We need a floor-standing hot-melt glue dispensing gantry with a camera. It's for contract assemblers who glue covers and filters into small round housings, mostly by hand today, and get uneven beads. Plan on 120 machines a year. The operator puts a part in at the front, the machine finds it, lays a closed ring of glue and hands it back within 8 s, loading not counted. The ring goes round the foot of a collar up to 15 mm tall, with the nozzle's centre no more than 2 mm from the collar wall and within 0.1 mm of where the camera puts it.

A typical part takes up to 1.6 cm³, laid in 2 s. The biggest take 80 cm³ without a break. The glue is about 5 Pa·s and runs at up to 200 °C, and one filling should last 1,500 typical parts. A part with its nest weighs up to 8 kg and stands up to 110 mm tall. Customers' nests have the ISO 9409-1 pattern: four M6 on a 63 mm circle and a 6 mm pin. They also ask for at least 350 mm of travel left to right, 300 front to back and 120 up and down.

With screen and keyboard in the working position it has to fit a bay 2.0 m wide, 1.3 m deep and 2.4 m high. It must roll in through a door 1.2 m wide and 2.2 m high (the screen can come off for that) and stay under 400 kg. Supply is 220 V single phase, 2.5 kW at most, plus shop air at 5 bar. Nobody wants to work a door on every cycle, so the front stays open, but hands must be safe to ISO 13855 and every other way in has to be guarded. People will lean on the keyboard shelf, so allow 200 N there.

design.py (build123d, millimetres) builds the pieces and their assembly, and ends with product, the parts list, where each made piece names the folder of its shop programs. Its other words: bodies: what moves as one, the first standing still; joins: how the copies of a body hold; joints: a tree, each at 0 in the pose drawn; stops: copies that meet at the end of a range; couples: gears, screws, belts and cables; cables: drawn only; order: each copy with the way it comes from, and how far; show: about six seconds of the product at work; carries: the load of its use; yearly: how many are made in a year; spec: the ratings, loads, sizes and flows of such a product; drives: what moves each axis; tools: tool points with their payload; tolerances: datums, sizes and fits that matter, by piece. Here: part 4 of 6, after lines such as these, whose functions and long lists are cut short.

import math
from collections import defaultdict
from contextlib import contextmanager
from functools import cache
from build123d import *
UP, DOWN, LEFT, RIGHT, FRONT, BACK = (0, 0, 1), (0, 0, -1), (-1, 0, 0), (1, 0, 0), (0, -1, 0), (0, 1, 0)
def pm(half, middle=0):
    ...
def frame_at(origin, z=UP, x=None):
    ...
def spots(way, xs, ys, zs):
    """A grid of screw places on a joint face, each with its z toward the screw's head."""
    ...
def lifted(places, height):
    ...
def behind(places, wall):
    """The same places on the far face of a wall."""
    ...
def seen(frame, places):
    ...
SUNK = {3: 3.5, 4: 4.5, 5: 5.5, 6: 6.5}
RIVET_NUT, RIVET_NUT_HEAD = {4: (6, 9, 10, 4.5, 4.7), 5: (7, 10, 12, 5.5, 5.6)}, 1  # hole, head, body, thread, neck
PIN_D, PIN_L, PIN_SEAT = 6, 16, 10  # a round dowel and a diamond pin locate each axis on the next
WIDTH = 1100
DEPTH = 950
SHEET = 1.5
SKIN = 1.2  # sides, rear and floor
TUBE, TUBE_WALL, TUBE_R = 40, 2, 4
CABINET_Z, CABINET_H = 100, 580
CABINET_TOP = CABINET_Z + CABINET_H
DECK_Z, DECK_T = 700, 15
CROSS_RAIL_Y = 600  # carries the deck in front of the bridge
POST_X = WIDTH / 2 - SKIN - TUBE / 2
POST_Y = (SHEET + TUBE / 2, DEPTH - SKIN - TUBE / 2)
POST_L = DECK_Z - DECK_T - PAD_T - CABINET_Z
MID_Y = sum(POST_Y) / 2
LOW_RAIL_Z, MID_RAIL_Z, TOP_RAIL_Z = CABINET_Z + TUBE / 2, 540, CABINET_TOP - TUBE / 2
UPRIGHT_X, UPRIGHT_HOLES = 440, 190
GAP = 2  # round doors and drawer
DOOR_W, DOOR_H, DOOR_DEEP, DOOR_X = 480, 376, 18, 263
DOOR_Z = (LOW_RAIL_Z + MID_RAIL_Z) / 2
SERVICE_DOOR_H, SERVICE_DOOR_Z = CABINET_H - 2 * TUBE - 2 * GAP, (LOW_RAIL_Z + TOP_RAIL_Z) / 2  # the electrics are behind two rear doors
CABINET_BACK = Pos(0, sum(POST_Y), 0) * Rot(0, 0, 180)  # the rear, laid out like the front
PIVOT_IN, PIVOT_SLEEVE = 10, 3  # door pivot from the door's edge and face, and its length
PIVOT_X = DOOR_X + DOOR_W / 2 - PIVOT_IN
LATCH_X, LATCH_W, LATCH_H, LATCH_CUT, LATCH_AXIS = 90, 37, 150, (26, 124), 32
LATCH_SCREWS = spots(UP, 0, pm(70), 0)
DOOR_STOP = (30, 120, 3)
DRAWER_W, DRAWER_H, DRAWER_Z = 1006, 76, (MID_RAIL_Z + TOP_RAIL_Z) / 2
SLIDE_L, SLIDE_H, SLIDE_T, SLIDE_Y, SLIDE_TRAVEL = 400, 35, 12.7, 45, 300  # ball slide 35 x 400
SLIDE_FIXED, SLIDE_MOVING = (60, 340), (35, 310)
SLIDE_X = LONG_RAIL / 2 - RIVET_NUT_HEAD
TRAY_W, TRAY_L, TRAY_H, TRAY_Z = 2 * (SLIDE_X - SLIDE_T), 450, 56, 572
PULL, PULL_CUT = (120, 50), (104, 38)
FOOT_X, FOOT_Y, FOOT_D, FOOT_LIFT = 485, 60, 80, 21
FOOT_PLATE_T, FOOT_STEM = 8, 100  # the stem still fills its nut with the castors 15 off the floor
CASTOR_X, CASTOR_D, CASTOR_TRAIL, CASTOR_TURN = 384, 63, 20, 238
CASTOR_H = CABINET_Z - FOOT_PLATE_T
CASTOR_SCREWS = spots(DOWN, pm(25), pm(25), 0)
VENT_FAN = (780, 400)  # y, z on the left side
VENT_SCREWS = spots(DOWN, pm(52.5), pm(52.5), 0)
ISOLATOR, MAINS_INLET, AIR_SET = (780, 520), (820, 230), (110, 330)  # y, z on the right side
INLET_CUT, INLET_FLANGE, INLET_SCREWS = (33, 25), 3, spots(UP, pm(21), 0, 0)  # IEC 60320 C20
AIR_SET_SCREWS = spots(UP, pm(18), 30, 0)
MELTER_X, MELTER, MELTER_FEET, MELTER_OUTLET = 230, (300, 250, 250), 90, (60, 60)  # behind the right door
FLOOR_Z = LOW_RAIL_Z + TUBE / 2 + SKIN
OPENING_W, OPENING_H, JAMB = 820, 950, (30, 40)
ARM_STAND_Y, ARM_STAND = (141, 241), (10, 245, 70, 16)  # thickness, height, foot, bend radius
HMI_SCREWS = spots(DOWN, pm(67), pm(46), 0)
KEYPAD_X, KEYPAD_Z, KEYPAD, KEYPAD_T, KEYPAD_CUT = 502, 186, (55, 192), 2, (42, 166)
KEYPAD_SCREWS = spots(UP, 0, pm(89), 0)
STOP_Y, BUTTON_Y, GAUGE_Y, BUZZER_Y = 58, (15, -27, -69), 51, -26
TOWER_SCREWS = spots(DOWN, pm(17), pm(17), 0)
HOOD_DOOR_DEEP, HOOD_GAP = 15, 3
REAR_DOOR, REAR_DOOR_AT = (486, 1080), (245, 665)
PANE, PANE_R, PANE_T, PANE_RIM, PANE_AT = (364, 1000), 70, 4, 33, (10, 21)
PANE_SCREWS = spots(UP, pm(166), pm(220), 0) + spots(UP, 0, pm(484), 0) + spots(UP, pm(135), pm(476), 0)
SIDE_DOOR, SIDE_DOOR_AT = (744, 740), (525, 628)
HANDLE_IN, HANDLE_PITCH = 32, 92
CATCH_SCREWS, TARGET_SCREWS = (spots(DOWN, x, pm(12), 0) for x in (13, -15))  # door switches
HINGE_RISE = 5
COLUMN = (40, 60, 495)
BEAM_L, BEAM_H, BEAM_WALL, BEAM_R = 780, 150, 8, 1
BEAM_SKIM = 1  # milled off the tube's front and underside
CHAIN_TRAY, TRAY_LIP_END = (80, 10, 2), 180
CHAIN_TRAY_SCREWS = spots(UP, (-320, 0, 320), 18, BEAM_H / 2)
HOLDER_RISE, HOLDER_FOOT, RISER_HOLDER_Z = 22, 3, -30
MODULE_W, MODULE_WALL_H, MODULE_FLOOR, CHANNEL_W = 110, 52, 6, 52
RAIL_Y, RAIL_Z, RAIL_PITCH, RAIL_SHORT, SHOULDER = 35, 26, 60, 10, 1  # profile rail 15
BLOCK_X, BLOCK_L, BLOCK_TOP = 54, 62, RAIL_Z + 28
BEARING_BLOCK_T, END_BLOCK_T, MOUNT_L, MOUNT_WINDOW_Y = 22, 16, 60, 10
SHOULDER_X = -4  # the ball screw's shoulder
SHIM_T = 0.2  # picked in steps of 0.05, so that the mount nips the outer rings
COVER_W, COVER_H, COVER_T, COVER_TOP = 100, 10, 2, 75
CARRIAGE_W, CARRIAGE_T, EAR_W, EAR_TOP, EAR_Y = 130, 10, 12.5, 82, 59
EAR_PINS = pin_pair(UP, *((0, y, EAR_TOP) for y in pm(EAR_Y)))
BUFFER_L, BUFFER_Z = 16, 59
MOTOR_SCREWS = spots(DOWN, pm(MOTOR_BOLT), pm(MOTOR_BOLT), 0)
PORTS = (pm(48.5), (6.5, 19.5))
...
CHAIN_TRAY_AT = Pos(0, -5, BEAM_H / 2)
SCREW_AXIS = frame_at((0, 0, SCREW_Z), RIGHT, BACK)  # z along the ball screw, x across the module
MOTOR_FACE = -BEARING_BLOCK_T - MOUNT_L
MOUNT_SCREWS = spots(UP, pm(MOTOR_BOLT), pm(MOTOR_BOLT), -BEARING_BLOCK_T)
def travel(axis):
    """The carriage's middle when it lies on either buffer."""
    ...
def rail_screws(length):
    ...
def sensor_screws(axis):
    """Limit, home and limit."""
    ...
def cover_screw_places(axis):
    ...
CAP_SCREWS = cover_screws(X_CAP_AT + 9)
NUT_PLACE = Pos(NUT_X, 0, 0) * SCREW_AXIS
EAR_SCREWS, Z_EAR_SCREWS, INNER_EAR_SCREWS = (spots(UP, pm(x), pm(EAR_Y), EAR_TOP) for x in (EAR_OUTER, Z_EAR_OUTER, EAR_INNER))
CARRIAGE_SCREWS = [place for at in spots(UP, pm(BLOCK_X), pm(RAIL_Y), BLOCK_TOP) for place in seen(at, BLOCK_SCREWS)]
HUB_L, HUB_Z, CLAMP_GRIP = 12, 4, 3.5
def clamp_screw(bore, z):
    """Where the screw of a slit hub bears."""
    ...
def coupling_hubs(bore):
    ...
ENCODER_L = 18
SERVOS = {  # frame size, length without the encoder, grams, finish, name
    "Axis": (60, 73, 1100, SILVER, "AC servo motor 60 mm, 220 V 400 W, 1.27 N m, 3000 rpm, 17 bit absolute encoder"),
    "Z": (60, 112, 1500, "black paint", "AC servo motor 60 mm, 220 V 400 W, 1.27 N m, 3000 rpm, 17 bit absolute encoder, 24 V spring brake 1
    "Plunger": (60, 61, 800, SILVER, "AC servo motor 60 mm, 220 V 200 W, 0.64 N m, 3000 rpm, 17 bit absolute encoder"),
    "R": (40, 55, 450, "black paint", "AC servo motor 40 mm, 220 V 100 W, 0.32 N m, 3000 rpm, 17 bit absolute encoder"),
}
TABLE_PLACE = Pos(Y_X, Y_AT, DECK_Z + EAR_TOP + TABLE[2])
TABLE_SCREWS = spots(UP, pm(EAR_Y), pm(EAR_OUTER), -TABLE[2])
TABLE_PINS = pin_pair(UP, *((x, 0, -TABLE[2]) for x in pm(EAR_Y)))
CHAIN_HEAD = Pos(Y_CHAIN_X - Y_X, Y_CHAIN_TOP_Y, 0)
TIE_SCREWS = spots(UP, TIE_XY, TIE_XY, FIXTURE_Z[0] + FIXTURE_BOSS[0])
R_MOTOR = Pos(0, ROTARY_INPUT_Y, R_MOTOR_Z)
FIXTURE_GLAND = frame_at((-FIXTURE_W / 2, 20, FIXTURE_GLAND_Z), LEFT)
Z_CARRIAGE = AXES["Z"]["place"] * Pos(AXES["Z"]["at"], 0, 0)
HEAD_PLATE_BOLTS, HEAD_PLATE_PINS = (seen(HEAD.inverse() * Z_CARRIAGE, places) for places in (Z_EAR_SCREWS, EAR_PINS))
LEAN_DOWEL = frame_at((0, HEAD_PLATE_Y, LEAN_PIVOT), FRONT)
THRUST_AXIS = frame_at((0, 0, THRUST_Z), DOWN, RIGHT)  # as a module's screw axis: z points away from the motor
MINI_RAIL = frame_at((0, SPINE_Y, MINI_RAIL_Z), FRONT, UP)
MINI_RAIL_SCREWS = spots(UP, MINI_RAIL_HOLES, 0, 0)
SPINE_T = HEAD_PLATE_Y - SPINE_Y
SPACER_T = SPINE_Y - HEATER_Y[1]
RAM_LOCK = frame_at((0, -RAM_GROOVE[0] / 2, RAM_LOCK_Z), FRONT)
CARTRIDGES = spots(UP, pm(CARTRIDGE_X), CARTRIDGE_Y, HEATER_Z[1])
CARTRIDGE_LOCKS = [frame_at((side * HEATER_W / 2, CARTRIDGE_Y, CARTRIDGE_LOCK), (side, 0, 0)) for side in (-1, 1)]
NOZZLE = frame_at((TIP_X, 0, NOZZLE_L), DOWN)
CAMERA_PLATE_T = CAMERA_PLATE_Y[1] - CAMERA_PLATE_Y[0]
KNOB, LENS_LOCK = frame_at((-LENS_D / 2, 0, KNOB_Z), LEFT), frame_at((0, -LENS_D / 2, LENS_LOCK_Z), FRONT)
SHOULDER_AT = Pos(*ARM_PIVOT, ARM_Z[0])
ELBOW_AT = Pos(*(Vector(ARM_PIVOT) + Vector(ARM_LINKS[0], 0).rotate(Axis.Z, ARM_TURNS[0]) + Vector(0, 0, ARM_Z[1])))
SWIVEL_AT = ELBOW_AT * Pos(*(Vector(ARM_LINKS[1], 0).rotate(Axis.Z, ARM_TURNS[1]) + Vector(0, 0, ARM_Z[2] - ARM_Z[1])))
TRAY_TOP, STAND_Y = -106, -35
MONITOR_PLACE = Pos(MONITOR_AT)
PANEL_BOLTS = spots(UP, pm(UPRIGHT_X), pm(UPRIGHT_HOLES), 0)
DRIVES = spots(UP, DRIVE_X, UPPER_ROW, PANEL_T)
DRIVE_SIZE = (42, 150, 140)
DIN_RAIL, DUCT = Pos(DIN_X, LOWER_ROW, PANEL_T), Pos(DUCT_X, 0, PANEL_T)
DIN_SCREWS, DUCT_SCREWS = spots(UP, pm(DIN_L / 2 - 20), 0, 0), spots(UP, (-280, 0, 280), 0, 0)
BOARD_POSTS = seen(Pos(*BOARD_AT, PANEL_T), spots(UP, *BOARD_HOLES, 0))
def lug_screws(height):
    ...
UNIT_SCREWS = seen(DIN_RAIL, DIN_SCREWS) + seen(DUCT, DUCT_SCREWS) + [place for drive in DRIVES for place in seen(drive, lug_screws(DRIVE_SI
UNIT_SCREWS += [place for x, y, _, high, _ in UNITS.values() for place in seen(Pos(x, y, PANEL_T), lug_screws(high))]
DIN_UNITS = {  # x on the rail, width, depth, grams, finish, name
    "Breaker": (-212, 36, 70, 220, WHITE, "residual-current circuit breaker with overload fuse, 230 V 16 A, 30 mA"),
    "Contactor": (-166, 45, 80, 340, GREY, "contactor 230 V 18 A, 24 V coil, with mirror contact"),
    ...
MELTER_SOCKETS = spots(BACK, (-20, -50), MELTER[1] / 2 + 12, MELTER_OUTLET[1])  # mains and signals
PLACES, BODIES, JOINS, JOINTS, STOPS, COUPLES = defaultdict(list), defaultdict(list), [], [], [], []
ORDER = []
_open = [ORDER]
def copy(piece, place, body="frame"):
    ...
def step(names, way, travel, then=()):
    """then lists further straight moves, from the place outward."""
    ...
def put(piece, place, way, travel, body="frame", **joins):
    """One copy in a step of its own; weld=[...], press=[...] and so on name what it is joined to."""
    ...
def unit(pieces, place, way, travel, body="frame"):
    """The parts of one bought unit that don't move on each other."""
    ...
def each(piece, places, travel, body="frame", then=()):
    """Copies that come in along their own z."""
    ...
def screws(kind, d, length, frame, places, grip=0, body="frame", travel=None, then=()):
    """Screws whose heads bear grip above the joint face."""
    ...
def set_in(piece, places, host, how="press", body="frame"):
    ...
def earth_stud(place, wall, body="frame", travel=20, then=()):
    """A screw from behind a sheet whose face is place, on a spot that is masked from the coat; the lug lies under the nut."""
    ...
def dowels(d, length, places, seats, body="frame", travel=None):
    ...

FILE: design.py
def locate(frame, places, hosts, body="frame"):
    """A round dowel and a diamond pin, pressed into their hosts."""
    round_pin, diamond_pin = lifted(seen(frame, places), -PIN_SEAT)
    dowels(PIN_D, PIN_L, [round_pin], hosts[:1], body)
    put("Diamond pin 6x16", diamond_pin, heading(diamond_pin), PIN_L + 2, body, press=hosts[-1:])


def holder(piece, place, body="frame", over=0):
    """over is the thickness of a sheet under it."""
    each(piece, lifted([place], over), 20, body)
    screws("Button", 4, 10 + over, place, [Location()], HOLDER_FOOT + over, body, 50)


@contextmanager
def group(name, way, travel, then=()):
    """What is built aside first."""
    _open.append([])
    yield
    ORDER.append({"group": name, "steps": _open.pop()})
    step([f"@{name}"], way, travel, then)


def joint(name, kind, on, moves, place, axis=UP, span=None, between=(), **more):
    JOINTS.append({"name": name, "type": kind, "on": on, "moves": moves, "at": point(place), "axis": heading(place, axis), **({"range": list(span)} if span else {}), **more})
    STOPS.extend({"joint": name, "at": at, "between": list(pair)} for at, pair in zip(span or (), between) if pair)


def panel_part(pieces, place, wall, nut="Panel nut M22"):
    names = unit(pieces, place, heading(place), 70)
    each(nut, behind([place], wall), 60)
    return names[0]


SIDE_SKINS = {side: frame_at((side * WIDTH / 2 - SKIN * (side > 0), 0, 0), RIGHT, BACK) for side in (-1, 1)}


def weld_cabinet():
    """MIG-welded in a jig and ground; the skins are stitch-welded on."""
    # Pads and bearers are skimmed flat after welding, and are drawn and made at their finished height
    standing = lambda x, y, z: frame_at((x, y, z), FRONT, UP)
    along_y = lambda x, z, face=UP: frame_at((x, MID_Y, z), face, BACK)
    low = [put("Door rail", Pos(0, POST_Y[0], LOW_RAIL_Z), UP, 50)]
    posts = {(x, POST_Y[0]): put("Cabinet post", standing(x, POST_Y[0], CABINET_Z + POST_L / 2), UP, 60, weld=low) for x in pm(POST_X)}
    sills = {x: put("Side rail", along_y(x, LOW_RAIL_Z), UP, 700, weld=[posts.get((x, POST_Y[0]), low[0])]) for x in (-POST_X, 0, POST_X)}
    bearers = [put("Slide rail", along_y(x, LOW_RAIL_Z), UP, 700, weld=low[:1]) for x in pm(MELTER_FEET, MELTER_X)]
    low.append(put("Door rail", CABINET_BACK * Pos(0, POST_Y[0], LOW_RAIL_Z), BACK, 50, weld=[sills[0], *bearers]))
    posts |= {(x, POST_Y[1]): put("Cabinet post", standing(x, POST_Y[1], CABINET_Z + POST_L / 2), BACK, 50, weld=[low[1], sills[x]]) for x in pm(POST_X)}
    for (x, y), post in posts.items():
        front, side = y == POST_Y[0], math.copysign(1, x)
        foot = frame_at((side * FOOT_X, FOOT_Y if front else DEPTH - FOOT_Y, CABINET_Z), UP, (side, 0, 0))
        plate = put("Foot plate", foot * Pos(0, 0, -FOOT_PLATE_T / 2), DOWN, 20, weld=[low[not front], sills[x]])
        put("Weld nut", foot, UP, 50, weld=[plate])
        put("Deck pad", Pos(x, y, CABINET_Z + POST_L), UP, 20, weld=[post])
    floor = put("Cabinet floor", Pos(0, MID_Y, FLOOR_Z - SKIN), UP, 600, weld=list(sills.values()))
    at_y = lambda y: [posts[x, y] for x in pm(POST_X)]
    at_x = lambda x: [posts[x, y] for y in POST_Y]
    mullion = put("Mullion", standing(0, POST_Y[0], DOOR_Z), FRONT, 50, weld=low[:1])
    mid = put("Door rail", Pos(0, POST_Y[0], MID_RAIL_Z) * Rot(0, 180, 0), FRONT, 50, weld=[mullion, *at_y(POST_Y[0])])
    rear_mullion = put("Rear mullion", standing(0, POST_Y[1], SERVICE_DOOR_Z), BACK, 50, weld=low[1:])
    for face, z, post in ((Location(), DOOR_Z, mullion), (CABINET_BACK, SERVICE_DOOR_Z, rear_mullion)):
        for x in pm(TUBE / 2 + DOOR_STOP[0] / 2):
            put("Door stop", face * frame_at((x, DOOR_DEEP, z), BACK, RIGHT), heading(face, FRONT), 30, weld=[post])
    uprights = [put("Plate upright", frame_at((x, CROSS_RAIL_Y, PANEL_Z + SKIN / 2), BACK, UP), UP, 600, weld=[floor]) for x in pm(UPRIGHT_X)]
    tops = [put("Long rail", Pos(0, POST_Y[0], TOP_RAIL_Z), UP, 60, weld=at_y(POST_Y[0])),
            put("Door rail", CABINET_BACK * Pos(0, POST_Y[0], TOP_RAIL_Z) * Rot(0, 180, 0), UP, 60, weld=[rear_mullion, *at_y(POST_Y[1])])]
    cross = put("Long rail", Pos(0, CROSS_RAIL_Y, TOP_RAIL_Z), UP, 60, weld=uprights)
    put("Deck bearer", frame_at((Y_X, CROSS_RAIL_Y, CABINET_TOP), UP, BACK), UP, 20, weld=[cross])
    for side, piece in ((-1, "Cabinet left side"), (1, "Cabinet right side")):
        x, out = side * POST_X, (side, 0, 0)
        put("Slide rail", along_y(x, DRAWER_Z, (-side, 0, 0)), out, 50, weld=at_x(x))
        top = put("Side rail", along_y(x, TOP_RAIL_Z), out, 50, weld=[*at_x(x), cross])
        put("Deck bearer", Pos(x, CROSS_RAIL_Y, CABINET_TOP), UP, 20, weld=[top])
        put(piece, SIDE_SKINS[side], out, 20, weld=[*at_x(x), top, sills[x]])
    put("Cabinet rear", frame_at((0, DEPTH, CABINET_Z), FRONT, RIGHT), BACK, 20, weld=[*at_y(POST_Y[1]), low[1], tops[1]])
    put("Cabinet face", frame_at((0, SHEET, CABINET_Z), FRONT, RIGHT), FRONT, 20, weld=[*at_y(POST_Y[0]), low[0], mid, tops[0]])


def fit_rivet_nuts():
    for piece, holes, d in (("Door rail", PIVOT_NUTS, 5), ("Plate upright", UPRIGHT_NUTS, 5), ("Slide rail", SLIDE_NUTS, 4)):
        for k, tube in enumerate(PLACES[piece], 1):
            set_in(f"Rivet nut M{d}", seen(tube, holes), f"{piece}-{k}", "crimp")  # its neck is upset behind the wall


def fit_feet():
    for side in (-1, 1):
        for y in (FOOT_Y, DEPTH - FOOT_Y):
            castor = Pos(side * CASTOR_X, y, CASTOR_H)
            swivel = f"castor {len(PLACES['Castor plate']) + 1}"
            step([copy("Castor plate", castor), *(copy(piece, castor * Rot(0, 0, CASTOR_TURN), swivel) for piece in ("Castor fork", "Castor hub", "Castor tyre"))], DOWN, 20)
            joint(swivel, "hinge", "frame", swivel, castor)  # the wheel goes with its fork
            for at in CASTOR_SCREWS:
                screws("Cap", 6, 10, castor, [at], 2.5, then=[(2.5 * at.position.X, 2.5 * at.position.Y, 0)])
            with group(f"foot {len(PLACES['Foot nut']) + 1}", DOWN, 80):  # screwed down and locked at the site: no joint
                unit(["Levelling foot", "Foot pad"], Pos(side * FOOT_X, y, FOOT_LIFT), DOWN, 20)
                put("Foot nut", Pos(side * FOOT_X, y, CASTOR_H - 8), UP, 90)


def fit_electrics():
    with group("electrical plate", BACK, 12, [(0, 0, 560)]):
        plate = put("Electrical plate", PANEL, FRONT, 20)
        for d, places in ((4, UNIT_SCREWS), (3, BOARD_POSTS)):
            set_in(f"Clinch nut M{d}", behind(seen(PANEL, places), PANEL_T), plate)
        for drive in seen(PANEL, DRIVES):
            put("Servo drive", drive, BACK, 160)
            screws("Cap", 4, 6, drive, lug_screws(DRIVE_SIZE[1]), 2)
        for piece, (x, y, _, high, _) in UNITS.items():
            put(piece, PANEL * Pos(x, y, PANEL_T), BACK, 160)
            screws("Cap", 4, 6, PANEL * Pos(x, y, PANEL_T), lug_screws(high), 2)
        put("Wiring duct", PANEL * DUCT, BACK, 160)
        screws("Button", 4, 6, PANEL * DUCT, DUCT_SCREWS, 2)
        rail = put("DIN rail", PANEL * DIN_RAIL, BACK, 160)
        screws("Button", 4, 6, PANEL * DIN_RAIL, DIN_SCREWS, 1)
        for piece, (x, wide, *_) in DIN_UNITS.items():
            for k in range(2 if piece == "Contactor" else 1):
                put(piece, PANEL * DIN_RAIL * Pos(x + k * (wide + 5), 0, 0), BACK, 160, snap=[rail])
        each("Board standoff", seen(PANEL, BOARD_POSTS), 20)
        put("Output board", PANEL * Pos(*BOARD_AT, PANEL_T + BOARD_RISE), BACK, 160)
        screws("Cap", 3, 6, PANEL, BOARD_POSTS, BOARD_RISE + BOARD_T)
        earth_stud(PANEL * Pos(*EARTH_AT, PANEL_T), PANEL_T)
    screws("Cap", 5, 16, PANEL, PANEL_BOLTS, PANEL_T)
    fan_place = SIDE_SKINS[-1] * Pos(*VENT_FAN, SKIN)
    step([copy("Cabinet fan", fan_place)], RIGHT, 60, [(0, 300, 0)])
    screws("Button", 4, 12, fan_place, VENT_SCREWS, SKIN)
    panel_part(["Main switch"], SIDE_SKINS[1] * Pos(*ISOLATOR, SKIN), SKIN)
    inlet = SIDE_SKINS[1] * Pos(*MAINS_INLET, SKIN)
    put("Mains inlet", inlet, RIGHT, 30)
    screws("Button", 3, 8, inlet, INLET_SCREWS, INLET_FLANGE)
    each("Inlet nut", behind(seen(inlet, INLET_SCREWS), SKIN), 100, then=[(0, 300, 0)])
    earth_stud(CABINET_EARTH, SKIN, travel=90, then=[(0, 300, 0)])
    put("Air set", SIDE_SKINS[1] * Pos(*AIR_SET, 0), LEFT, 70)
    screws("Button", 4, 8, SIDE_SKINS[1] * Pos(*AIR_SET, 0), AIR_SET_SCREWS, SKIN)
    step([copy("Melter", MELTER_PLACE)], UP, 3, [(0, -450, 0)])
    screws("Cap", 4, 16, MELTER_PLACE, MELTER_SCREWS, 3, travel=CABINET_H + 40)


def fit_drawer():
    pairs = []
    for side in (-1, 1):
        place = frame_at((side * SLIDE_X, SLIDE_Y, DRAWER_Z), (-side, 0, 0), BACK)
        pairs.append(step([copy("Slide channel", place), copy("Slide runner", place, "drawer")], (-side, 0, 0), 30))
        screws("Button", 4, 12, place, spots(UP, SLIDE_FIXED, 0, 0), 1, travel=30)
    front, tray = frame_at((0, 0, DRAWER_Z), BACK, LEFT), Pos(0, SHEET + TRAY_L / 2, TRAY_Z)
    with group("drawer", FRONT, TRAY_L + 20):
        put("Drawer tray", tray, UP, 20, "drawer")
        put("Drawer front", front, FRONT, 30, "drawer", weld=["Drawer tray-1"])
        unit(["Drawer pull", "Pull liner"], front, FRONT, 40, "drawer")
        screws("Button", 3, 6, front, spots(UP, pm(PULL[0] / 2 - 4), 0, 0), SHEET, "drawer", 40)
    screws("Button", 4, 6, tray, TRAY_SCREWS, SKIN, "drawer")
    joint("drawer", "slide", "frame", "drawer", Pos(0, SLIDE_Y, DRAWER_Z), FRONT, (0, SLIDE_TRAVEL), [pairs[0], pairs[0]])


DOOR_SWING, HOOD_DOOR_SWING = 101, 189


def fit_cabinet_doors(piece, kind, face, height, z, skin):
    out, back = heading(face, FRONT), heading(face, BACK)
    for side, name in ((-1, "left"), (1, "right")):
        body, handle = f"{name} {kind}door", f"{name} {kind}latch"
        door, latch = face * frame_at((side * DOOR_X, 0, z), BACK, (side, 0, 0)), face * frame_at((side * LATCH_X, 0, z), BACK, LEFT)
        spindle, pivot, inward = latch * Pos(0, LATCH_AXIS, 0), face * Pos(side * PIVOT_X, PIVOT_IN, z), [heading(face, (-30 * side, 60, 0))]
        seats = [pivot * turn * Pos(0, 0, RIVET_NUT_HEAD - height / 2 - GAP) for turn in (Rot(0, 0, 0), Rot(180, 0, 0))]
        put("Pivot washer", seats[0], UP, 10)
        leaf = put(piece, door, out, 40, body)
        each("Pivot sleeve", seats, 8, then=inward)  # the door turns on the clamped sleeve, not on the screw
        screws("Button", 5, 16, Location(), seats, PIVOT_SLEEVE, travel=20, then=inward)
        parts = step([copy("Latch body", latch, body), copy("Latch handle", spindle, handle)], out, 40)
        screws("Button", 4, 6, latch, LATCH_SCREWS, SHEET, body, 60)
        put("Latch tongue", spindle * Pos(0, 0, LATCH_REACH) * Rot(0, 0, 90 + 90 * side), back, 50, handle)
        screws("Button", 5, 10, spindle, [Pos(0, 0, LATCH_REACH)], 3, handle, 50)
        joint(handle, "hinge", body, handle, spindle, (0, 0, side), (0, 90), holds_by=parts)
        joint(body, "hinge", "frame", body, pivot, (0, 0, side), (0, DOOR_SWING), [(leaf, f"Door stop-{len(PLACES['Latch body'])}"), (leaf, skin)], after={handle: 90})


def fit_deck():
    with group("deck", UP, 60):
        deck = put("Deck", DECK, UP, 20)
        for column in seen(DECK, COLUMNS):
            post = put("Column", column, UP, 20)
            screws("Cap", 8, 30, column, COLUMN_FEET, DECK_T)
            dowels(6, 24, [column * Pos(0, 0, 12) * Rot(180, 0, 0)], [deck], travel=35)
            put("Gusset", column, heading(column, RIGHT), 20)
            screws("Cap", 6, 45, column, GUSSET_BOLTS, COLUMN[0] - SUNK[6])
            screws("Cap", 6, 25, column, GUSSET_FOOT, DECK_T)
        screws("Button", 4, 10, DECK, [DECK_EARTH])  # the deck's earth screw
        for at in DECK_HOLES.values():
            put("Deck grommet", DECK * Pos(*at), UP, 30, snap=[deck])
    each("Deck screw", seen(DECK, DECK_SCREWS), 30)


def fit_thrust_bearings(axis, size, plate, screw, rotor, body):
    """Bearing pair, shim and lock nut on a screw whose z points away from the motor."""
    outward, d = heading(axis, DOWN), 12 if size == "7001" else 10
    for z in (SHOULDER_X - 8, SHOULDER_X - 16):
        inner, outer = step([copy(f"Thrust {size} inner ring", axis * Pos(0, 0, z), rotor), copy(f"Thrust {size} outer ring", axis * Pos(0, 0, z), body)], outward, 50)
        JOINS.extend([[inner, screw, "press"], [outer, plate, "press"]])  # push fits, clamped by the lock nut and the mount
    put(f"Shim {d + 16}", axis * Pos(0, 0, SHOULDER_X - 16 - SHIM_T), outward, 35, body)
    put(f"Lock nut M{d}", axis * Pos(0, 0, SHOULDER_X - 24), outward, 35, rotor)


def fit_mount(axis, d, screw, rotor, body, mount, length):
    """The motor mount, which clamps the bearings on their journal d, and the coupling."""
    outward = heading(axis, DOWN)
    put(mount, axis * Pos(0, 0, -BEARING_BLOCK_T - length), outward, 35, body)
    screws("Cap", 5, 25, axis, MOUNT_SCREWS, BEARING_BLOCK_T - SUNK[5], body, 32)
    place = axis * Pos(0, 0, SHOULDER_X - 63)
    coupling = put("Axis coupling" if d == 12 else "Plunger coupling", place, outward, 60, rotor, clamp=[screw])
    screws("Cap", 3, 10, place, [clamp_screw(*hub) for hub in coupling_hubs(d - 2)], 0, rotor, 45)
    return coupling


def fit_servo(kind, place, body, rotor, grip):
    names = step([copy(f"{kind} servo", place, body), copy(f"{kind} servo encoder", place * Pos(0, 0, -SERVOS[kind][1]), body), copy(f"{kind} servo shaft", place, rotor)], heading(place, DOWN), 40)
    JOINS.append([grip, names[2], "clamp"])
    return [names[0], names[2]]


MOTORS = {}

def fit_module(axis, body, moves, host):
    a, rotor = AXES[axis], f"{axis.lower()} screw"
    place, length = a["place"], a["length"]
    carriage, screw_axis, end = place * Pos(a["at"], 0, 0), place * SCREW_AXIS, place * Pos(length, 0, 0)
    top, ahead, behind = heading(place), heading(place, RIGHT), heading(place, LEFT)
    locate(place, base_pins(axis), [host], body)
    base = put(f"{axis} base", place, top, 60, body)
    screws("Cap", 6, 16, place, base_bolts(axis), MODULE_FLOOR, body)
    each(f"{axis} rail", [place * Pos(length / 2, y, RAIL_Z) for y in pm(RAIL_Y)], 40, body)
    screws("Cap", 4, 16, place, rail_screws(length), 9.7, body)
    for x in pm(BLOCK_X):
        step([copy("Rail block", carriage * Pos(x, y, RAIL_Z), moves) for y in pm(RAIL_Y)], ahead, length - a["at"] - x + 35)
    with group(f"{axis} screw set", top, 80):
        screw, nut = step([copy(f"{axis} ball screw", screw_axis, rotor), copy(f"{axis} ball nut", carriage * NUT_PLACE, moves)], top, 20)
        put("Nut housing", carriage, ahead, length - a["at"] + 30, moves)
        screws("Cap", 5, 20, carriage * NUT_PLACE, NUT_SCREWS, 10, moves)
        plate = put("Bearing block", place, behind, 55, body)
        fit_thrust_bearings(screw_axis, "7001", plate, screw, rotor, body)
        coupling = fit_mount(screw_axis, 12, screw, rotor, body, "Motor mount", MOUNT_L)
        floating = screw_axis * Pos(0, 0, length + 1)
        inner, outer = step([copy("Floating bearing inner ring", floating, rotor), copy("Floating bearing outer ring", floating, body)], ahead, 20)
        JOINS.append([inner, screw, "press"])
        put("Circlip", floating * Pos(0, 0, 8), ahead, 10, rotor, snap=[screw])
    far = put("End block", end, ahead, 20, body)
    for frame, way, thick, long, held in ((place, LEFT, BEARING_BLOCK_T, 25, plate), (end, RIGHT, END_BLOCK_T, 20, far)):
        round_pin, diamond_pin = (frame * frame_at((0, y, END_DOWELS[1]), way, BACK) * Pos(0, 0, -DOWEL_SEAT) for y in END_DOWELS[0])
        dowels(4, 24, [round_pin], [base], body, 32)
        put("Diamond pin", diamond_pin, heading(diamond_pin), 32, body, press=[base])
        screws("Cap", 5, long, frame, spots(way, 0, *PORTS), thick - SUNK[5], body)
    for k in range(a["posts"]):
        each("Stop post", seen(end, spots(LEFT, -k * STOP_POST, 0, BUFFER_Z)), 12, body)
    buffers = each("Buffer", seen(place, spots(RIGHT, 0, 0, BUFFER_Z) + spots(LEFT, length - a["posts"] * STOP_POST, 0, BUFFER_Z)), 12, body)
    saddle = put("Z carriage" if axis == "Z" else "Carriage", carriage, top, 40, moves)
    screws("Cap", 4, 10, carriage, CARRIAGE_SCREWS, CARRIAGE_T - SUNK[4], moves)
    screws("Cap", 5, 16, carriage, HOUSING_SCREWS, CARRIAGE_T - SUNK[5], moves)
    motor = screw_axis * Pos(0, 0, MOTOR_FACE)
    MOTORS[axis] = fit_servo("Z" if axis == "Z" else "Axis", motor, body, rotor, coupling)
    screws("Cap", 5, 16, motor, MOTOR_SCREWS, 7, body)
    each("Proximity sensor", [place * frame_at(at.position, BACK, LEFT) for at in sensor_screws(axis)], 30, body)
    screws("Cap", 3, 12, place, sensor_screws(axis), 9 - SUNK[3], body)
    put("Sensor flag", carriage, heading(place, BACK), 20, moves)
    screws("Button", 3, 8, carriage, FLAG_SCREWS, SHEET, moves)
    put(f"{axis} cover", place, top, 30, body)
    screws("Button", 3, 8, place, cover_screw_places(axis), COVER_T, body)
    sense = 1 if axis == "X" else -1  # Y and Z have their motors at the plus end
    ends = sorted((sense * (at - a["at"]), [saddle, buffer]) for at, buffer in zip(travel(axis), buffers))
    joint(axis.lower(), "slide", body, moves, carriage * SCREW_AXIS, (0, 0, sense), *zip(*ends))
    joint(rotor, "hinge", body, rotor, screw_axis)
    COUPLES.append({"follows": rotor, "drive": axis.lower(), "ratio": -sense * 360 / a["lead"], "between": [screw, nut], "unit": True})


def fit_table():
    nose = AXES["Y"]["place"] * Pos(AXES["Y"]["length"], 0, 0)
    put("Y nose plate", nose, FRONT, 20)
    screws("Button", 4, 8, nose, NOSE_SCREWS, 2)
    locate(TABLE_PLACE, TABLE_PINS, ["Carriage-1"], "table")
    table = put("Table", TABLE_PLACE, UP, 20, "table")
    screws("Cap", 6, 16, TABLE_PLACE, TABLE_SCREWS, TABLE[2] - SUNK[6], "table")
    for place, body in ((TABLE_PLACE * CHAIN_HEAD, "table"), (DECK * Y_ANCHOR, "frame")):
        put("Chain end", place, UP, 20, body)
        screws("Cap", 5, 16, place, CHAIN_END_SCREWS, 6, body)
    locate(TABLE_PLACE, FIXTURE_PINS, [table], "table")
    put("Fixture base", TABLE_PLACE, UP, 20, "table")
    screws("Cap", 6, 16, TABLE_PLACE, FIXTURE_BOLTS, 6, "table")
    housing = put("Fixture housing", TABLE_PLACE, UP, 20, "table")
    put("Housing grommet", TABLE_PLACE * FIXTURE_GLAND, LEFT, 12, "table", snap=[housing])
    motor = TABLE_PLACE * R_MOTOR
    with group("rotary unit", UP, 130):
        put("Fixture top", TABLE_PLACE, UP, 20, "table")
        _, output, pinion = step([copy("Rotary platform case", TABLE_PLACE, "table"), copy("Rotary platform output", TABLE_PLACE, "platen"),
                                  copy("Rotary platform pinion", motor * Pos(0, 0, HUB_Z), "r rotor")], DOWN, 30)
        screws("Cap", 6, 40, TABLE_PLACE, ROTARY_SCREWS, ROTARY_H, "table")
        MOTORS["R"] = fit_servo("R", motor, "table", "r rotor", pinion)
        screws("Cap", 4, 12, motor, R_MOTOR_SCREWS, 5, "table")
        screws("Cap", 3, 10, motor, [clamp_screw(8, HUB_Z)], 0, "r rotor", 45)
    screws("Cap", 6, 150, TABLE_PLACE, TIE_SCREWS, FIXTURE_Z[1] + FIXTURE_TOP_T - 6 - TIE_SCREWS[0].position.Z, "table")
    platen = TABLE_PLACE * Pos(0, 0, PLATEN_Z)
    put("Platen", platen, UP, 20, "platen")
    screws("Cap", 4, 20, platen, PLATEN_SCREWS, PLATEN_H - 7, "platen")
    put("Centre boss", platen * Pos(0, 0, PLATEN_H), UP, 20, "platen")
    screws("Cap", 6, 22, platen, [Pos(0, 0, PLATEN_H)], BOSS_H - SUNK[6], "platen")
    joint("r", "hinge", "table", "platen", platen)
    joint("r rotor", "hinge", "table", "r rotor", motor)
    COUPLES.append({"follows": "r rotor", "drive": "r", "ratio": -10, "between": [pinion, output], "unit": True})


X_CARRIAGE = AXES["X"]["place"] * Pos(AXES["X"]["at"], 0, 0)


def fit_bridge():
    locate(BEAM, BEAM_PINS, ["Column-1", "Column-2"])
    beam = put("Beam", BEAM, UP, 20)
    screws("Cap", 8, 25, BEAM, BEAM_BOLTS, BEAM_WALL - BEAM_SKIM, travel=BEAM_H + 25)
    fit_module("X", "frame", "x carriage", beam)
    put("Chain tray", BEAM * CHAIN_TRAY_AT, UP, 20)
    screws("Button", 4, 8, BEAM, CHAIN_TRAY_SCREWS, CHAIN_TRAY[2])
    for piece, place in zip(("Conduit holder", "Hose holder"), TRAY_HOLDERS):
        holder(piece, BEAM * place * Rot(0, 0, 90), over=CHAIN_TRAY[2])
    holder("Conduit holder", BEAM * RISER_HOLDER)
    put("X cover cap", AXES["X"]["place"], LEFT, 30)
    screws("Button", 3, 8, AXES["X"]["place"], CAP_SCREWS, COVER_T)
    fit_module("Z", "x carriage", "head", "Carriage-2")
    put("Carriage junction box", AXES["Z"]["place"], BACK, 40, "x carriage")
    screws("Cap", 5, 12, AXES["Z"]["place"], JUNCTION_SCREWS, 3, "x carriage")
    holder("Hose holder", AXES["Z"]["place"] * JUNCTION_HOLDER, "x carriage")
    with group("chain arm", LEFT, 120):
        put("Chain arm", X_CARRIAGE, LEFT, 20, "x carriage")
        earth_stud(X_CARRIAGE * CARRIAGE_EARTH, CHAIN_ARM_T, "x carriage")
    screws("Cap", 6, 12, X_CARRIAGE, EAR_SCREWS[:2], CHAIN_ARM_T, "x carriage")
    put("Z guard", X_CARRIAGE, RIGHT, 40, "x carriage")
    screws("Cap", 6, 12, X_CARRIAGE, EAR_SCREWS[2:], GUARD_T, "x carriage")


def fit_head_plate():
    fix = lambda *screw: screws(*screw, body="head")
    locate(Z_CARRIAGE, EAR_PINS, ["Z carriage-1"], "head")
    with group("head plate", FRONT, 30):
        plate = put("Head plate", HEAD, BACK, 20, "head")
        fix("Button", 4, 10, HEAD, [HEAD_EARTH])  # the head's earth screw
        put("Valve bar", HEAD, FRONT, 20, "head")
        fix("Cap", 6, 16, HEAD, BAR_SCREWS, HEAD_PLATE_T - SUNK[6])
        put("Valve shelf", HEAD, FRONT, 70, "head")
        fix("Cap", 4, 25, HEAD, SHELF_SCREWS, BAR_X[1] - BAR_X[0] - 7)
        unit(["Air valve body", "Air valve coil", "Air valve terminal", "Air valve ports"], HEAD, FRONT, 70, "head")
        fix("Cap", 4, 16, HEAD, VALVE_SCREWS, SHELF_T)
        step([copy("Head connector", HEAD, "head"), copy("Head connector backshell", HEAD * Pos(PLUG_X, 29, PLUG_Z[0]), "head")], FRONT, 30)
        fix("Cap", 4, 16, HEAD, PLUG_SCREWS, HEAD_PLATE_T - SUNK[4])
        holder("Hose holder", HEAD * HEAD_HOLDER, "head")
        locate(CAMERA, CAMERA_POST_PINS, [plate], "head")
        put("Camera post", CAMERA, FRONT, 20, "head")
        fix("Cap", 6, 16, CAMERA, CAMERA_POST_SCREWS, HEAD_PLATE_T - SUNK[6])
        dowels(6, 20, [HEAD * LEAN_DOWEL * Pos(0, 0, -10)], [plate], "head")
    fix("Cap", 6, 16, HEAD, HEAD_PLATE_BOLTS, HEAD_PLATE_T - SUNK[6])


def fit_plunger():
    fix = lambda *screw: screws(*screw, body="head")
    up, down, ram, axis = heading(HEAD), heading(HEAD, DOWN), HEAD * Pos(0, 0, RAM_TOP), HEAD * THRUST_AXIS
    with group("plunger", FRONT, 110):
        put("Head spine", HEAD, BACK, 20, "head")
        put("Plunger rail", HEAD * MINI_RAIL, FRONT, 20, "head")
        fix("Cap", 3, 12, HEAD * MINI_RAIL, MINI_RAIL_SCREWS, 5.5)
        put("Lead guard", HEAD, FRONT, 20, "head")
        fix("Button", 3, 8, HEAD, LEAD_GUARD_SCREWS, SKIN)
        put("Plunger rail block", HEAD * MINI_RAIL * Pos(RAM_TOP + MINI_BLOCK_AT - MINI_RAIL_Z, 0, 0), up, 140, "ram")
        each("Proximity sensor", [HEAD * frame_at(at.position, FRONT, RIGHT) for at in RAM_SENSORS], 20, "head")
        fix("Cap", 3, 12, HEAD, RAM_SENSORS, 9 - SUNK[3])
        with group("plunger screw set", FRONT, 90):
            carriage = put("Ram carriage", ram, FRONT, 20, "ram")
            screws("Cap", 5, 8, ram, RAM_FLAG, 0, "ram")  # its head trips the two sensors
            screw, nut = step([copy("Plunger ball screw", axis, "plunger screw"), copy("Plunger ball nut", ram, "ram")], up, 130)
            screws("Cap", 4, 16, ram, RAM_NUT_SCREWS, 10, "ram")
            thrust = put("Thrust block", HEAD, up, 60, "head")
            fit_thrust_bearings(axis, "7000", thrust, screw, "plunger screw", "head")
            buffers = each("Buffer", seen(HEAD, THRUST_BUFFERS), 12, "head")
        screws("Cap", 3, 12, ram, MINI_BLOCK_SCREWS, RAM_FOOT[0], "ram")
        fix("Cap", 6, 16, HEAD, THRUST_SCREWS, SPINE_T - THRUST_KEY - 6)
        put("Ram", ram * Pos(0, 0, -RAM_NUT_L), down, 100, "ram")
        screws("Set", 5, 8, ram, [RAM_LOCK], 7.98, "ram")
        piston_at = ram * Pos(0, 0, -RAM_NUT_L - RAM_L)
        piston = put("Piston", piston_at, down, 26, "ram")
        put("Piston ring", piston_at * Pos(0, 0, GLAND_Z[1]), down, 15, "ram", snap=[piston])
        with group("heater block", down, 140, [(0, -100, 0)]):
            heater = put("Heater block", HEAD, down, 20, "head")
            each("Inlet valve", [HEAD * INLET], 15, "head")
            each("Tie rod", [HEAD * TIE_ROD], 15, "head")
        for spacer in seen(HEAD, HEATER_SCREWS):
            put("Thermal spacer", spacer, heading(HEAD, (math.copysign(1, (HEAD.inverse() * spacer).position.X), 0, 0)), 25, "head")
        dowels(8, 30, [HEAD * HEATER_DOWEL * Pos(0, 0, -HEATER_DOWEL_SEAT)], [heater], "head")
        fix("Cap", 5, 25, HEAD, HEATER_SCREWS, SPACER_T + SPINE_T - SUNK[5])
        fix("Cap", 6, 30, HEAD, [TIE_ROD_SCREW], BEARING_BLOCK_T - SUNK[6])
        coupling = fit_mount(axis, 10, screw, "plunger screw", "head", "Head neck", NECK_L)
        gearbox = axis * Pos(0, 0, -BEARING_BLOCK_T - NECK_L)
        motor = gearbox * Pos(0, 0, -GEARBOX_L)
        _, output, sun = step([copy("Gearbox case", gearbox, "head"), copy("Gearbox output", gearbox, "plunger screw"), copy("Gearbox sun", motor * Pos(0, 0, HUB_Z), "plunger rotor")], up, 40)
        JOINS.append([coupling, output, "clamp"])
        MOTORS["plunger"] = fit_servo("Plunger", motor, "head", "plunger rotor", sun)
        fix("Cap", 5, 60, motor, MOTOR_SCREWS, 7)
        screws("Cap", 3, 10, motor, [clamp_screw(14, HUB_Z)], 0, "plunger rotor", 45)
        fix("Button", 4, 8, HEAD, [HEATER_EARTH])  # the heater block's earth screw
        each("Cartridge heater", seen(HEAD, CARTRIDGES), CARTRIDGE_L, "head")
        fix("Set", 4, 6, HEAD, CARTRIDGE_LOCKS, -0.02)
        put("Thermal cut-out", HEAD * Pos(CUTOUT_AT[0], HEATER_Y[0], CUTOUT_AT[1]), FRONT, 20, "head")
        put("Heater lid", HEAD, FRONT, 20, "head")
        fix("Button", 3, 8, HEAD, LID_SCREWS, LID_T)
        put("Barrel", HEAD * Pos(0, 0, HEATER_Z[0]), down, BARREL_L + 10, "head")
        fix("Set", 4, 20, HEAD, [BARREL_LOCK], 20 - (HEATER_W - BARREL_D) / 2 - 0.06)  # keeps the barrel in while the nozzle block is off
        round_pin, diamond_pin = lifted(seen(HEAD, NOZZLE_PINS), -DOWEL_SEAT)
        dowels(4, 24, [round_pin], [heater], "head")
        put("Diamond pin", diamond_pin, down, 26, "head", press=[heater])
        put("Barrel seal", HEAD * Pos(0, 0, HEATER_Z[0] - SEAL_RECESS / 2), down, 10, "head")
        put("Feed seal", HEAD * INLET * Pos(0, 0, HEATER_Z[0] - HEATER_Z[1] - FEED_SEAL[1] / 2), down, 10, "head")
        nose = put("Nozzle block", HEAD, down, 20, "head")
        fix("Cap", 5, 30, HEAD, NOZZLE_SCREWS, NOZZLE_FLANGE)
        each("Melt plug", [HEAD * MELT_PLUG], 22, "head")
        shut_off = step([copy("Shut-off valve", HEAD * SHUT_OFF, "head"), copy("Shut-off needle", HEAD * SHUT_OFF, "needle")], heading(HEAD * SHUT_OFF), 40)
        MOTORS["needle"] = shut_off
        each("Air fitting", seen(HEAD * SHUT_OFF, AIR_PORTS), 10, "head")
        each("Temperature probe", seen(HEAD, PROBES), 14, "head")
        each("Nozzle washer", [HEAD * NOZZLE], 12, "head")
        each("Nozzle", [HEAD * NOZZLE * Pos(0, 0, NOZZLE_WASHER)], 16, "head")
    screws("Cap", 6, 22, HEAD, LEAN_SCREWS, SPINE_T, "head", 110)  # the lean is trimmed once, and clamped: no joint
    with group("head casing", FRONT, 100):
        casing = put("Head casing", HEAD, FRONT, 20, "head")
        put("Edge trim", HEAD, BACK, 60, "head", glue=[casing])
    fix("Button", 3, 8, HEAD, CASING_SCREWS, SHEET)
    joint("plunger", "slide", "head", "ram", ram, DOWN, (-RAM_AT, RAM_STROKE - RAM_AT), [(carriage, buffers[0]), (piston, nose)])
    joint("needle", "slide", "head", "needle", HEAD * SHUT_OFF, UP, (0, NEEDLE_STROKE), [shut_off, shut_off])
    joint("plunger screw", "hinge", "head", "plunger screw", axis)
    joint("plunger rotor", "hinge", "head", "plunger rotor", motor)
    COUPLES.append({"follows": "plunger screw", "drive": "plunger", "ratio": -360 / 10, "between": [screw, nut], "unit": True})
    COUPLES.append({"follows": "plunger rotor", "drive": "plunger screw", "ratio": 5, "between": [sun, output], "unit": True})


def fit_camera():
    fix = lambda *screw: screws(*screw, body="head")
    each("Fan standoff", seen(HEAD, FAN_SCREWS), 12, "head")
    fan_place = HEAD * frame_at((FAN_AT[0], HEAD_PLATE_Y - FAN_STANDOFF, FAN_AT[1]), FRONT, RIGHT)
    put("Head fan", fan_place, FRONT, 40, "head")
    put("Fan guard", fan_place * Pos(0, 0, 25), FRONT, 30, "head")
    fix("Cap", 4, 35, HEAD, FAN_SCREWS, FAN_STANDOFF + 26.6)
    with group("camera plate", FRONT, 60):
        put("Camera plate", CAMERA, FRONT, 20, "head")
        put("Lens clamp", CAMERA, FRONT, 20, "head")
        fix("Cap", 4, 12, CAMERA, CLAMP_SCREWS, CAMERA_PLATE_T)
    fix("Button", 4, 12, CAMERA, CAMERA_PLATE_SCREWS, CAMERA_PLATE_T)
    put("Lens", CAMERA, DOWN, 125, "head")
    each("Lens knob", [CAMERA * KNOB], 12, "head")
    fix("Set", 4, 6, CAMERA, [LENS_LOCK], 5.98)  # locks the camera's height and angle once they are set
    camera = put("Camera", CAMERA, UP, 50, "head")
    put("Camera plug", CAMERA * CAMERA_SOCKET, UP, 30, "head", snap=[camera])
    put("Ring light", CAMERA, DOWN, 12, "head")
    with group("display", UP, 3, [(0, -120, 0)]):
        put("Display shelf", CAMERA, DOWN, 20, "head")
        unit(["Temperature controller", "Temperature display"], CAMERA, UP, 20, "head")
        fix("Button", 4, 16, CAMERA, DISPLAY_SCREWS, DISPLAY_SHELF_T)
    fix("Cap", 4, 16, CAMERA, DISPLAY_SHELF_SCREWS, DISPLAY_SHELF_T)


def hang_door(piece, body, place, wall, edge, toward, spread):
    """A hood door on two weld-on hinges; edge is the middle of its hinge side, toward points from the door to the wall."""
    out = heading(place, DOWN)
    leaf = put(piece, place, out, 30, body)
    for z in pm(spread):
        hinge = frame_at(Vector(edge) + Vector(0, 0, z), Vector(toward).cross(Vector(out)), toward)
        fixed, moving = step([copy("Hinge fixed leaf", hinge), copy("Hinge moving leaf", hinge, body)], out, 20)
        JOINS.extend([[fixed, wall, "weld"], [moving, leaf, "weld"]])
    return leaf, hinge * Pos(0, HINGE_RISE, 0), (fixed, moving)


HOOD_BOLT_WAY = 230  # the bolts come in through the opening, this far from the middle
JAMBS = {side: DECK * frame_at((side * OPENING_W / 2, SHEET, OPENING_H / 2), BACK, (0, 0, side)) for side in (-1, 1)}


def fit_hood():
    with group("hood", UP, 1100):  # TIG-welded at the corners and ground; jambs and lintel are spot-welded
        front = put("Hood front", DECK, UP, 20)
        for place in JAMBS.values():
            put("Jamb", place, BACK, 50, weld=[front])
        put("Lintel", DECK * frame_at((0, SHEET, OPENING_H), BACK, LEFT), BACK, 50, weld=[front])
        walls = {side: put(f"Hood {name} side", DECK, (side, 0, 0), 40, weld=[front]) for side, name in ((-1, "left"), (1, "right"))}
        put("Arm stand", DECK, LEFT, 20, weld=[walls[1]])
        rear = put("Hood rear", DECK, BACK, 40, weld=[front, *walls.values()])
        doors = []
        for side, name in ((-1, "left"), (1, "right")):
            place = DECK * REAR_DOORS[side]
            edge = (side * (REAR_OPENING[0][1] - HOOD_GAP / 2), DEPTH, place.position.Z)
            doors.append((f"{name} rear door", place, -side * (REAR_DOOR[0] / 2 - HANDLE_IN), REAR_CATCHES[side],
                          hang_door(f"{name.title()} rear door", f"{name} rear door", place, rear, edge, (side, 0, 0), 380)))
            corner = Pos(-side * (REAR_DOOR[0] / 2 - SHEET), SHEET - REAR_DOOR[1] / 2, HOOD_DOOR_DEEP - SHEET) * Rot(0, 0, 45 - 45 * side)
            put("Door gusset", place * corner, FRONT, 20, f"{name} rear door", weld=[f"{name.title()} rear door-1"])
            place = DECK * SIDE_DOORS[side]
            edge = (side * WIDTH / 2, SIDE_OPENING[0][1] - HOOD_GAP / 2, place.position.Z)
            doors.append((f"{name} side door", place, SIDE_DOOR[0] / 2 - HANDLE_IN, [SIDE_CATCHES[side]], hang_door("Side door", f"{name} side door", place, walls[side], edge, BACK, 270)))
        fit_out_hood(doors)
    for at, d, long, grip in (*((at, 6, 12, SHEET) for at in HOOD_BOLTS), *((at, 8, 20, ARM_STAND[0]) for at in STAND_BOLTS)):
        screws("Cap", d, long, DECK, [at], grip, travel=40, then=[(math.copysign(HOOD_BOLT_WAY, at.position.X) - at.position.X, 0, 20)])

def fit_out_hood(doors):
    for body, place, handle_x, catches, (leaf, pin, leaves) in doors:
        put("Bow handle", place * Pos(handle_x, 0, 0), heading(place, DOWN), 20, body)
        screws("Button", 4, 8, place, handle_screws(handle_x), SHEET, body, 250)
        for catch in seen(DECK, catches):
            each("Door target", [catch], 250, body)
            screws("Button", 3, 8, catch, TARGET_SCREWS, SHEET, body)
            switch, = each("Door switch", [catch], 250)
            screws("Button", 3, 8, catch, CATCH_SCREWS, SHEET)
        joint(body, "hinge", "frame", body, pin, DOWN, (0, HOOD_DOOR_SWING), [(leaf, switch), leaves])  # the switch's magnet keeps it shut
        if "rear" in body:
            window = place * Pos(math.copysign(PANE_AT[0], -handle_x), PANE_AT[1], SHEET)
            set_in("Pane standoff", lifted(seen(window, PANE_SCREWS), -SHEET), leaf, body=body)  # the screws clamp on these, and the pane floats
            put("Window pane", window, FRONT, 40, body)
            put("Window frame", window * Pos(0, 0, PANE_T), FRONT, 40, body)
            screws("Button", 3, 6, window, PANE_SCREWS, PANE_T + SKIN, body, 40)
    for side, place in JAMBS.items():
        put("Light curtain", place, BACK, 70)
        screws("Button", 4, 8, place, JAMB_SCREWS, SHEET)
    for side, piece, parts in ((-1, "Left button plate", [(["Pressure switch", "Pressure readout"], GAUGE_Y), (["Buzzer"], BUZZER_Y)]),
                               (1, "Right button plate", [(["Stop button body", "Stop button head"], STOP_Y), *((["Push button"], y) for y in BUTTON_Y)])):
        place = DECK * KEYPADS[side]
        set_in("Clinch nut M3", behind(seen(place, KEYPAD_SCREWS), SHEET), "Hood front-1")
        with group(piece.lower(), FRONT, 60):
            put(piece, place, FRONT, 20)
            for pieces, y in parts:
                panel_part(pieces, place * Pos(0, y, KEYPAD_T), KEYPAD_T, "Panel nut M19" if y in BUTTON_Y else "Panel nut M22")
        screws("Button", 3, 6, place, KEYPAD_SCREWS, KEYPAD_T)
    unit(["Touch panel", "Touch screen"], DECK * HMI_PLACE, FRONT, 50)
    screws("Button", 3, 6, DECK * HMI_PLACE, HMI_SCREWS, SHEET)
    unit(["Tower pole", "Tower lamp"], DECK * TOWER, UP, 20)
    screws("Button", 4, 6, DECK * TOWER, TOWER_SCREWS, SHEET)
    panel_part(["Cable gland"], DECK * frame_at((WIDTH / 2, *ARM_GLAND), RIGHT), SHEET)
    earth_stud(DECK * HOOD_EARTH, SHEET, travel=250)


KEYBOARD_AT, MOUSE_AT = SWIVEL_AT * Pos(-77, -178, TRAY_TOP), SWIVEL_AT * Pos(152, -185, TRAY_TOP)


def fit_monitor():
    links = [copy("Arm bracket", SHOULDER_AT), copy("Upper arm", SHOULDER_AT * Rot(0, 0, ARM_TURNS[0]), "upper arm"),
             copy("Forearm", ELBOW_AT * Rot(0, 0, ARM_TURNS[1]), "forearm"), copy("Monitor stand", SWIVEL_AT, "monitor")]
    step([*links, copy("Tray handle", SWIVEL_AT, "monitor")], RIGHT, 60)
    screws("Cap", 6, 16, Location(), ARM_SCREWS, 8)
    unit(["Monitor", "Monitor panel"], SWIVEL_AT * MONITOR_PLACE, FRONT, 30, "monitor")
    screws("Cap", 4, 12, SWIVEL_AT * MONITOR_PLACE, VESA, 4, "monitor")
    put("Keyboard", KEYBOARD_AT, UP, 20, "monitor", rests=links[3:])
    put("Mouse", MOUSE_AT, UP, 20, "monitor", rests=links[3:])
    bodies = ("frame", "upper arm", "forearm", "monitor")
    for k, (name, place) in enumerate((("arm shoulder", SHOULDER_AT), ("arm elbow", ELBOW_AT), ("monitor swivel", SWIVEL_AT))):
        joint(name, "hinge", *bodies[k:k + 2], place, UP, ARM_SWING[k], [links[k:k + 2]] * 2, holds_by=links[k:k + 2])


def fit_chain_guard():
    place = DECK * Pos(Y_CHAIN_X, 0, 0)
    step([copy("Chain guard", place)], UP, CHAIN_GUARD_H + 10, [(0, -500, 0)])  # in through the opening and down over the chain
    screws("Button", 5, 10, place, CHAIN_GUARD_SCREWS, SHEET)


weld_cabinet()
fit_rivet_nuts()
fit_feet()
fit_electrics()
fit_cabinet_doors("Cabinet door", "", Location(), DOOR_H, DOOR_Z, "Cabinet face-1")
fit_cabinet_doors("Service door", "service ", CABINET_BACK, SERVICE_DOOR_H, SERVICE_DOOR_Z, "Cabinet rear-1")
fit_drawer()
fit_deck()
fit_module("Y", "frame", "table", "Deck-1")
fit_table()
fit_bridge()
fit_head_plate()
fit_plunger()
fit_camera()
fit_hood()
fit_monitor()
fit_chain_guard()


# ================================================================ Cables
#
# Supply rails
#   220 V 16 A   inlet, main switch, breaker with 30 mA trip, filter; 3 x 2.5 mm2. It feeds the 24 V supply and the monitor
#   220 V 14 A   the same behind two 18 A contactors in series, which only the stop button drops: five servo drives, the heaters behind a 4 A fuse, melter and hose behind 6.3 A
#   24 V 6.5 A   power supply, terminal row: PC and camera 2 A, output board 1.6 A behind its 3 A fuse, light controller, both safety relays, panel, fans and sensors 2.1 A
#   earth        inlet to the stud on the electrical plate; from there to cabinet, deck, hood, X carriage, head plate and heater block, each on bare metal, and a core of each motor's and the melter's cable
#   air 0.5 MPa  air set, pressure switch, X conduit, air valve, two PTFE tubes to the two sides of the shut-off valve's piston; without power or air the needle shuts
#   glue 6 bar   melter, heated hose, inlet valve, barrel. The plunger draws back to refill with the needle shut; above 32 bar the inlet valve lets the melt back into the hose
# Loads, their drivers and their cables
#   X, Y motors and encoders    drives 1, 2; 4 x 0.75 mm2 (8.4 A peak) and a screened pair, through their deck grommets
#   R motor and encoder         drive 3; Y chain. The platform's home switch has three cores in the encoder's cable
#   Z motor, encoder and brake  drive 4; the brake from the output board through a contact of each safety relay; X conduit, junction box
#   plunger motor and encoder   drive 5; X conduit, junction box, head conduit, head connector
#   heaters and cut-out         heater relay, which the PC works through the output board as the temperature controller asks; X conduit, head conduit
#   melter and heated hose      melter fuse; the melter heats the hose and reports to the PC
#   Pt100 probes                temperature controller, through the junction box
#   limit and home switches     the PC's motion card, through the terminal row
#   stop button                 two channels of the safety relay, which drops both contactors, the guard relay and the brake; the lowest push button resets it, through the contactors' mirror contacts
#   light curtains, six door switches    two channels of the guard relay: at once the drives' quick stop and the air valve, after 0.1 s their safe torque off and the brake; drives and heaters
#                               stay on the mains. The top push button resets it and so starts the cycle. Curtain 15 ms, relay 15, drive 5, Y from 800 mm/s at peak force 35: 70 ms
#   camera, ring light          PC and light controller; X conduit, junction box
#   air valve, tower, buzzer    output board (amber is red and green together); middle button (pause) and pressure switch: PC; touch panel, monitor, keyboard: PC; fans: terminal row
CABLES = []
LEAD, SERVO_LEAD, HOT_LEAD, EARTH_LEAD, AIR_TUBE = "black rubber", "#26272b rubber", "#e8e4d8 glass fibre fabric", "#7fae2a plastic", "#1479c4 plastic"
SAFETY_LEAD = "#e0b616 plastic"
LOOM_OUT, UNDER_DECK = 240, DECK_Z - 60  # the planes in which cables cross the cabinet
LOOM_Y = PANEL.position.Y + LOOM_OUT


def knot(body, at, way):
    return [body, [round(v, 2) for v in at], [round(v, 4) for v in Vector(way).normalized()]]


def lay(body, radius, *corners):
    """Straight runs with rounded corners."""
    at = [Vector(corner) for corner in corners]
    knots = [knot(body, at[0], at[1] - at[0])]
    for before, corner, after in zip(at, at[1:], at[2:]):
        into, out = corner - before, after - corner
        reach = min(radius * math.tan(math.radians(into.get_angle(out) / 2)), 0.49 * into.length, 0.49 * out.length)
        knots += [knot(body, corner - into.normalized() * reach, into), knot(body, corner + out.normalized() * reach, out)] if reach > 1 else []
    return knots + [knot(body, at[-1], at[-1] - at[-2])]


def hang(body, first, last, *points):
    """A free curve through points, with the directions at its ends."""
    at = [Vector(p) for p in points]
    ways = [first, *((b - a).normalized() + (c - b).normalized() for a, b, c in zip(at, at[1:], at[2:])), last]
    return [knot(body, p, way) for p, way in zip(at, ways)]


def cable(d, finish, *runs):
    CABLES.append({"d": d, "finish": finish, "through": [k for run in runs for k in run]})


def wire(d, body, *corners, finish=LEAD):
    cable(d, finish, lay(body, 4 * d, *corners))


def on(frame, *points):
    return [(frame * Pos(p)).position for p in points]


def terminal(unit, k=0):
    """Plug k (-1, 0 or 1) of a unit on the electrical plate, in the plate's coordinates."""
    if unit in DIN_UNITS:
        x, wide, deep, *_ = DIN_UNITS[unit]
        return Vector(DIN_X + x + (unit == "Contactor") * (k < 0) * (wide + 5), LOWER_ROW + 12 * k, PANEL_T + deep)
    x, y, _, high, deep = UNITS[unit] if unit in UNITS else (DRIVE_X[unit], UPPER_ROW, *DRIVE_SIZE)
    return Vector(x, y + 0.32 * high * k, PANEL_T + deep + 8)


def on_board(x, y):
    return Vector(BOARD_AT[0] + x, BOARD_AT[1] + y, PANEL_T + BOARD_RISE + BOARD_T + TERMINAL_H)


def channel(name, edge=-1):
    """An output terminal of the output board, or with edge 1 its input."""
    return on_board(CHANNEL_X + CHANNEL_PITCH * CHANNELS.index(name), edge * TERMINAL_Y)


def row(k):
    """Terminal k (-18 to 18) of the row; the mains are at its minus end."""
    return terminal("Terminal row") + Vector(6 * k, 0, 0)


def link(d, a, b, finish=LEAD):
    """From plug to plug through the duct."""
    def drop(p):
        x = min(p.X, DUCT_X + DUCT_L / 2 - 20)
        z = max(p.Z + 8 * d, 70)
        return [p, (p.X, p.Y, z), (x, 0, z), (x, 0, 16)]
    wire(d, "frame", *on(PANEL, *drop(a), *drop(b)[::-1]), finish=finish)


def loom(p, *corners):
    """From a plug out into the cabinet, and on."""
    return [*on(PANEL, p, (p.X, p.Y, LOOM_OUT)), *corners]


def to_deck(p, x, y):
    """From a plug to the place under a deck grommet."""
    return loom(p, (x, LOOM_Y, UNDER_DECK), (x, y, UNDER_DECK))


def wire_cabinet():
    wall = WIDTH / 2
    inlet, switch = Vector(wall - 22, *MAINS_INLET), Vector(wall - 55, *ISOLATOR)
    wire(9, "frame", inlet, (wall - 110, *MAINS_INLET), (wall - 110, *ISOLATOR), switch)
    wire(3, "frame", inlet + (0, 0, 4), inlet + (-60, 0, 4), *on(PANEL, (*EARTH_AT, 200), (*EARTH_AT, 12)), finish=EARTH_LEAD)
    wire(9, "frame", *loom(terminal("Breaker", 1), (wall - 125, LOOM_Y, switch.Z), (wall - 125, switch.Y, switch.Z), switch))
    for a, b in ((terminal("Breaker", -1), terminal("Mains filter", 1)), (terminal("Mains filter"), terminal("Contactor", 1)), (terminal("Contactor", -1), row(-18)),
                 (terminal("Mains filter", -1), terminal("Power supply", -1)), (terminal("Mains filter", -1), row(-13)), (row(-16), terminal("Heater fuse", 1)),
                 (terminal("Heater fuse", -1), terminal("Heater relay", 1)), (terminal("Heater relay", -1), row(-14)), (row(-15), terminal("Melter fuse", 1))):
        link(5, a, b)
    wire(4, "frame", *on(PANEL, *(terminal("Contactor") + v for v in ((0, 0, 0), (0, 0, 30), (50, 0, 30), (50, 0, 0)))))
    for k in range(len(DRIVE_X)):
        link(5, row(-17), terminal(k, -1))
        link(4, terminal("Industrial PC", 1), terminal(k, 1), "#2e7d4f plastic")
        link(4, terminal("Guard relay"), terminal(k, 1), SAFETY_LEAD)  # quick stop, and both channels of safe torque off
    link(4, terminal("Power supply"), row(0), "#b3261e plastic")
    for plug in (*(terminal(unit, -1) for unit in ("Industrial PC", "Safety relay", "Light controller")), on_board(*BOARD_INLET)):
        link(3, row(0), plug, "#b3261e plastic")
    for a, b in ((terminal("Safety relay"), terminal("Contactor")), (terminal("Contactor", -1), terminal("Safety relay", 1)), (terminal("Safety relay"), terminal("Guard relay", -1)),
                 (terminal("Guard relay"), terminal("Industrial PC")), (terminal("Light controller"), row(4)), (terminal("Industrial PC"), row(5)),
                 *((terminal("Industrial PC"), channel(name, 1)) for name in CHANNELS), (channel("BRAKE"), terminal("Safety relay", 1)), (terminal("Guard relay", -1), row(2)),
                 (channel("AIR"), terminal("Guard relay", 1)), (terminal("Guard relay", -1), row(3)), (channel("HEAT"), terminal("Heater relay"))):
        link(3, a, b)
    wire(3, "frame", *loom(row(18), *on(PANEL, (*EARTH_AT, LOOM_OUT), (*EARTH_AT, 12))), finish=EARTH_LEAD)
    stud, lug = Vector(*EARTH_AT, 8), (DECK * DECK_EARTH).position - (0, 0, 2)
    wire(3, "frame", *loom(stud, CABINET_EARTH.position - (50, 0, 0), CABINET_EARTH.position - (8, 0, 0)), finish=EARTH_LEAD)
    wire(3, "frame", *to_deck(stud, lug.X, lug.Y), lug, finish=EARTH_LEAD)
    wire(3, "frame", *loom(row(1), (-480, LOOM_Y, VENT_FAN[1] - 57), (-480, VENT_FAN[0], VENT_FAN[1] - 57), (SKIN + 25 - wall, VENT_FAN[0], VENT_FAN[1] - 57)))
    for d, plug, socket in zip((8, 4), (terminal("Melter fuse", -1), row(8)), seen(MELTER_PLACE, MELTER_SOCKETS)):  # under the plate
        p = socket.position
        wire(d, "frame", *loom(plug, (p.X, LOOM_Y, FLOOR_Z + 8), (p.X, p.Y + 160, FLOOR_Z + 8), p + (0, 60, 0), p))


def servo_sockets(place, kind):
    """The motor's and the encoder's sockets lie on the line from place along -z."""
    length = SERVOS[kind][1]
    return (7, 0, place * Pos(0, 0, 14 - length)), (6, 1, place * Pos(0, 0, -length - ENCODER_L / 2))


def sensor_leads(axis):
    """Each from its switch along the base to the motor's end."""
    return [on(AXES[axis]["place"], (at.position.X, MODULE_W / 2 + 10.5, 11.5 + 3 * k), (-30, MODULE_W / 2 + 10.5, 11.5 + 3 * k)) for k, at in enumerate(sensor_screws(axis))]
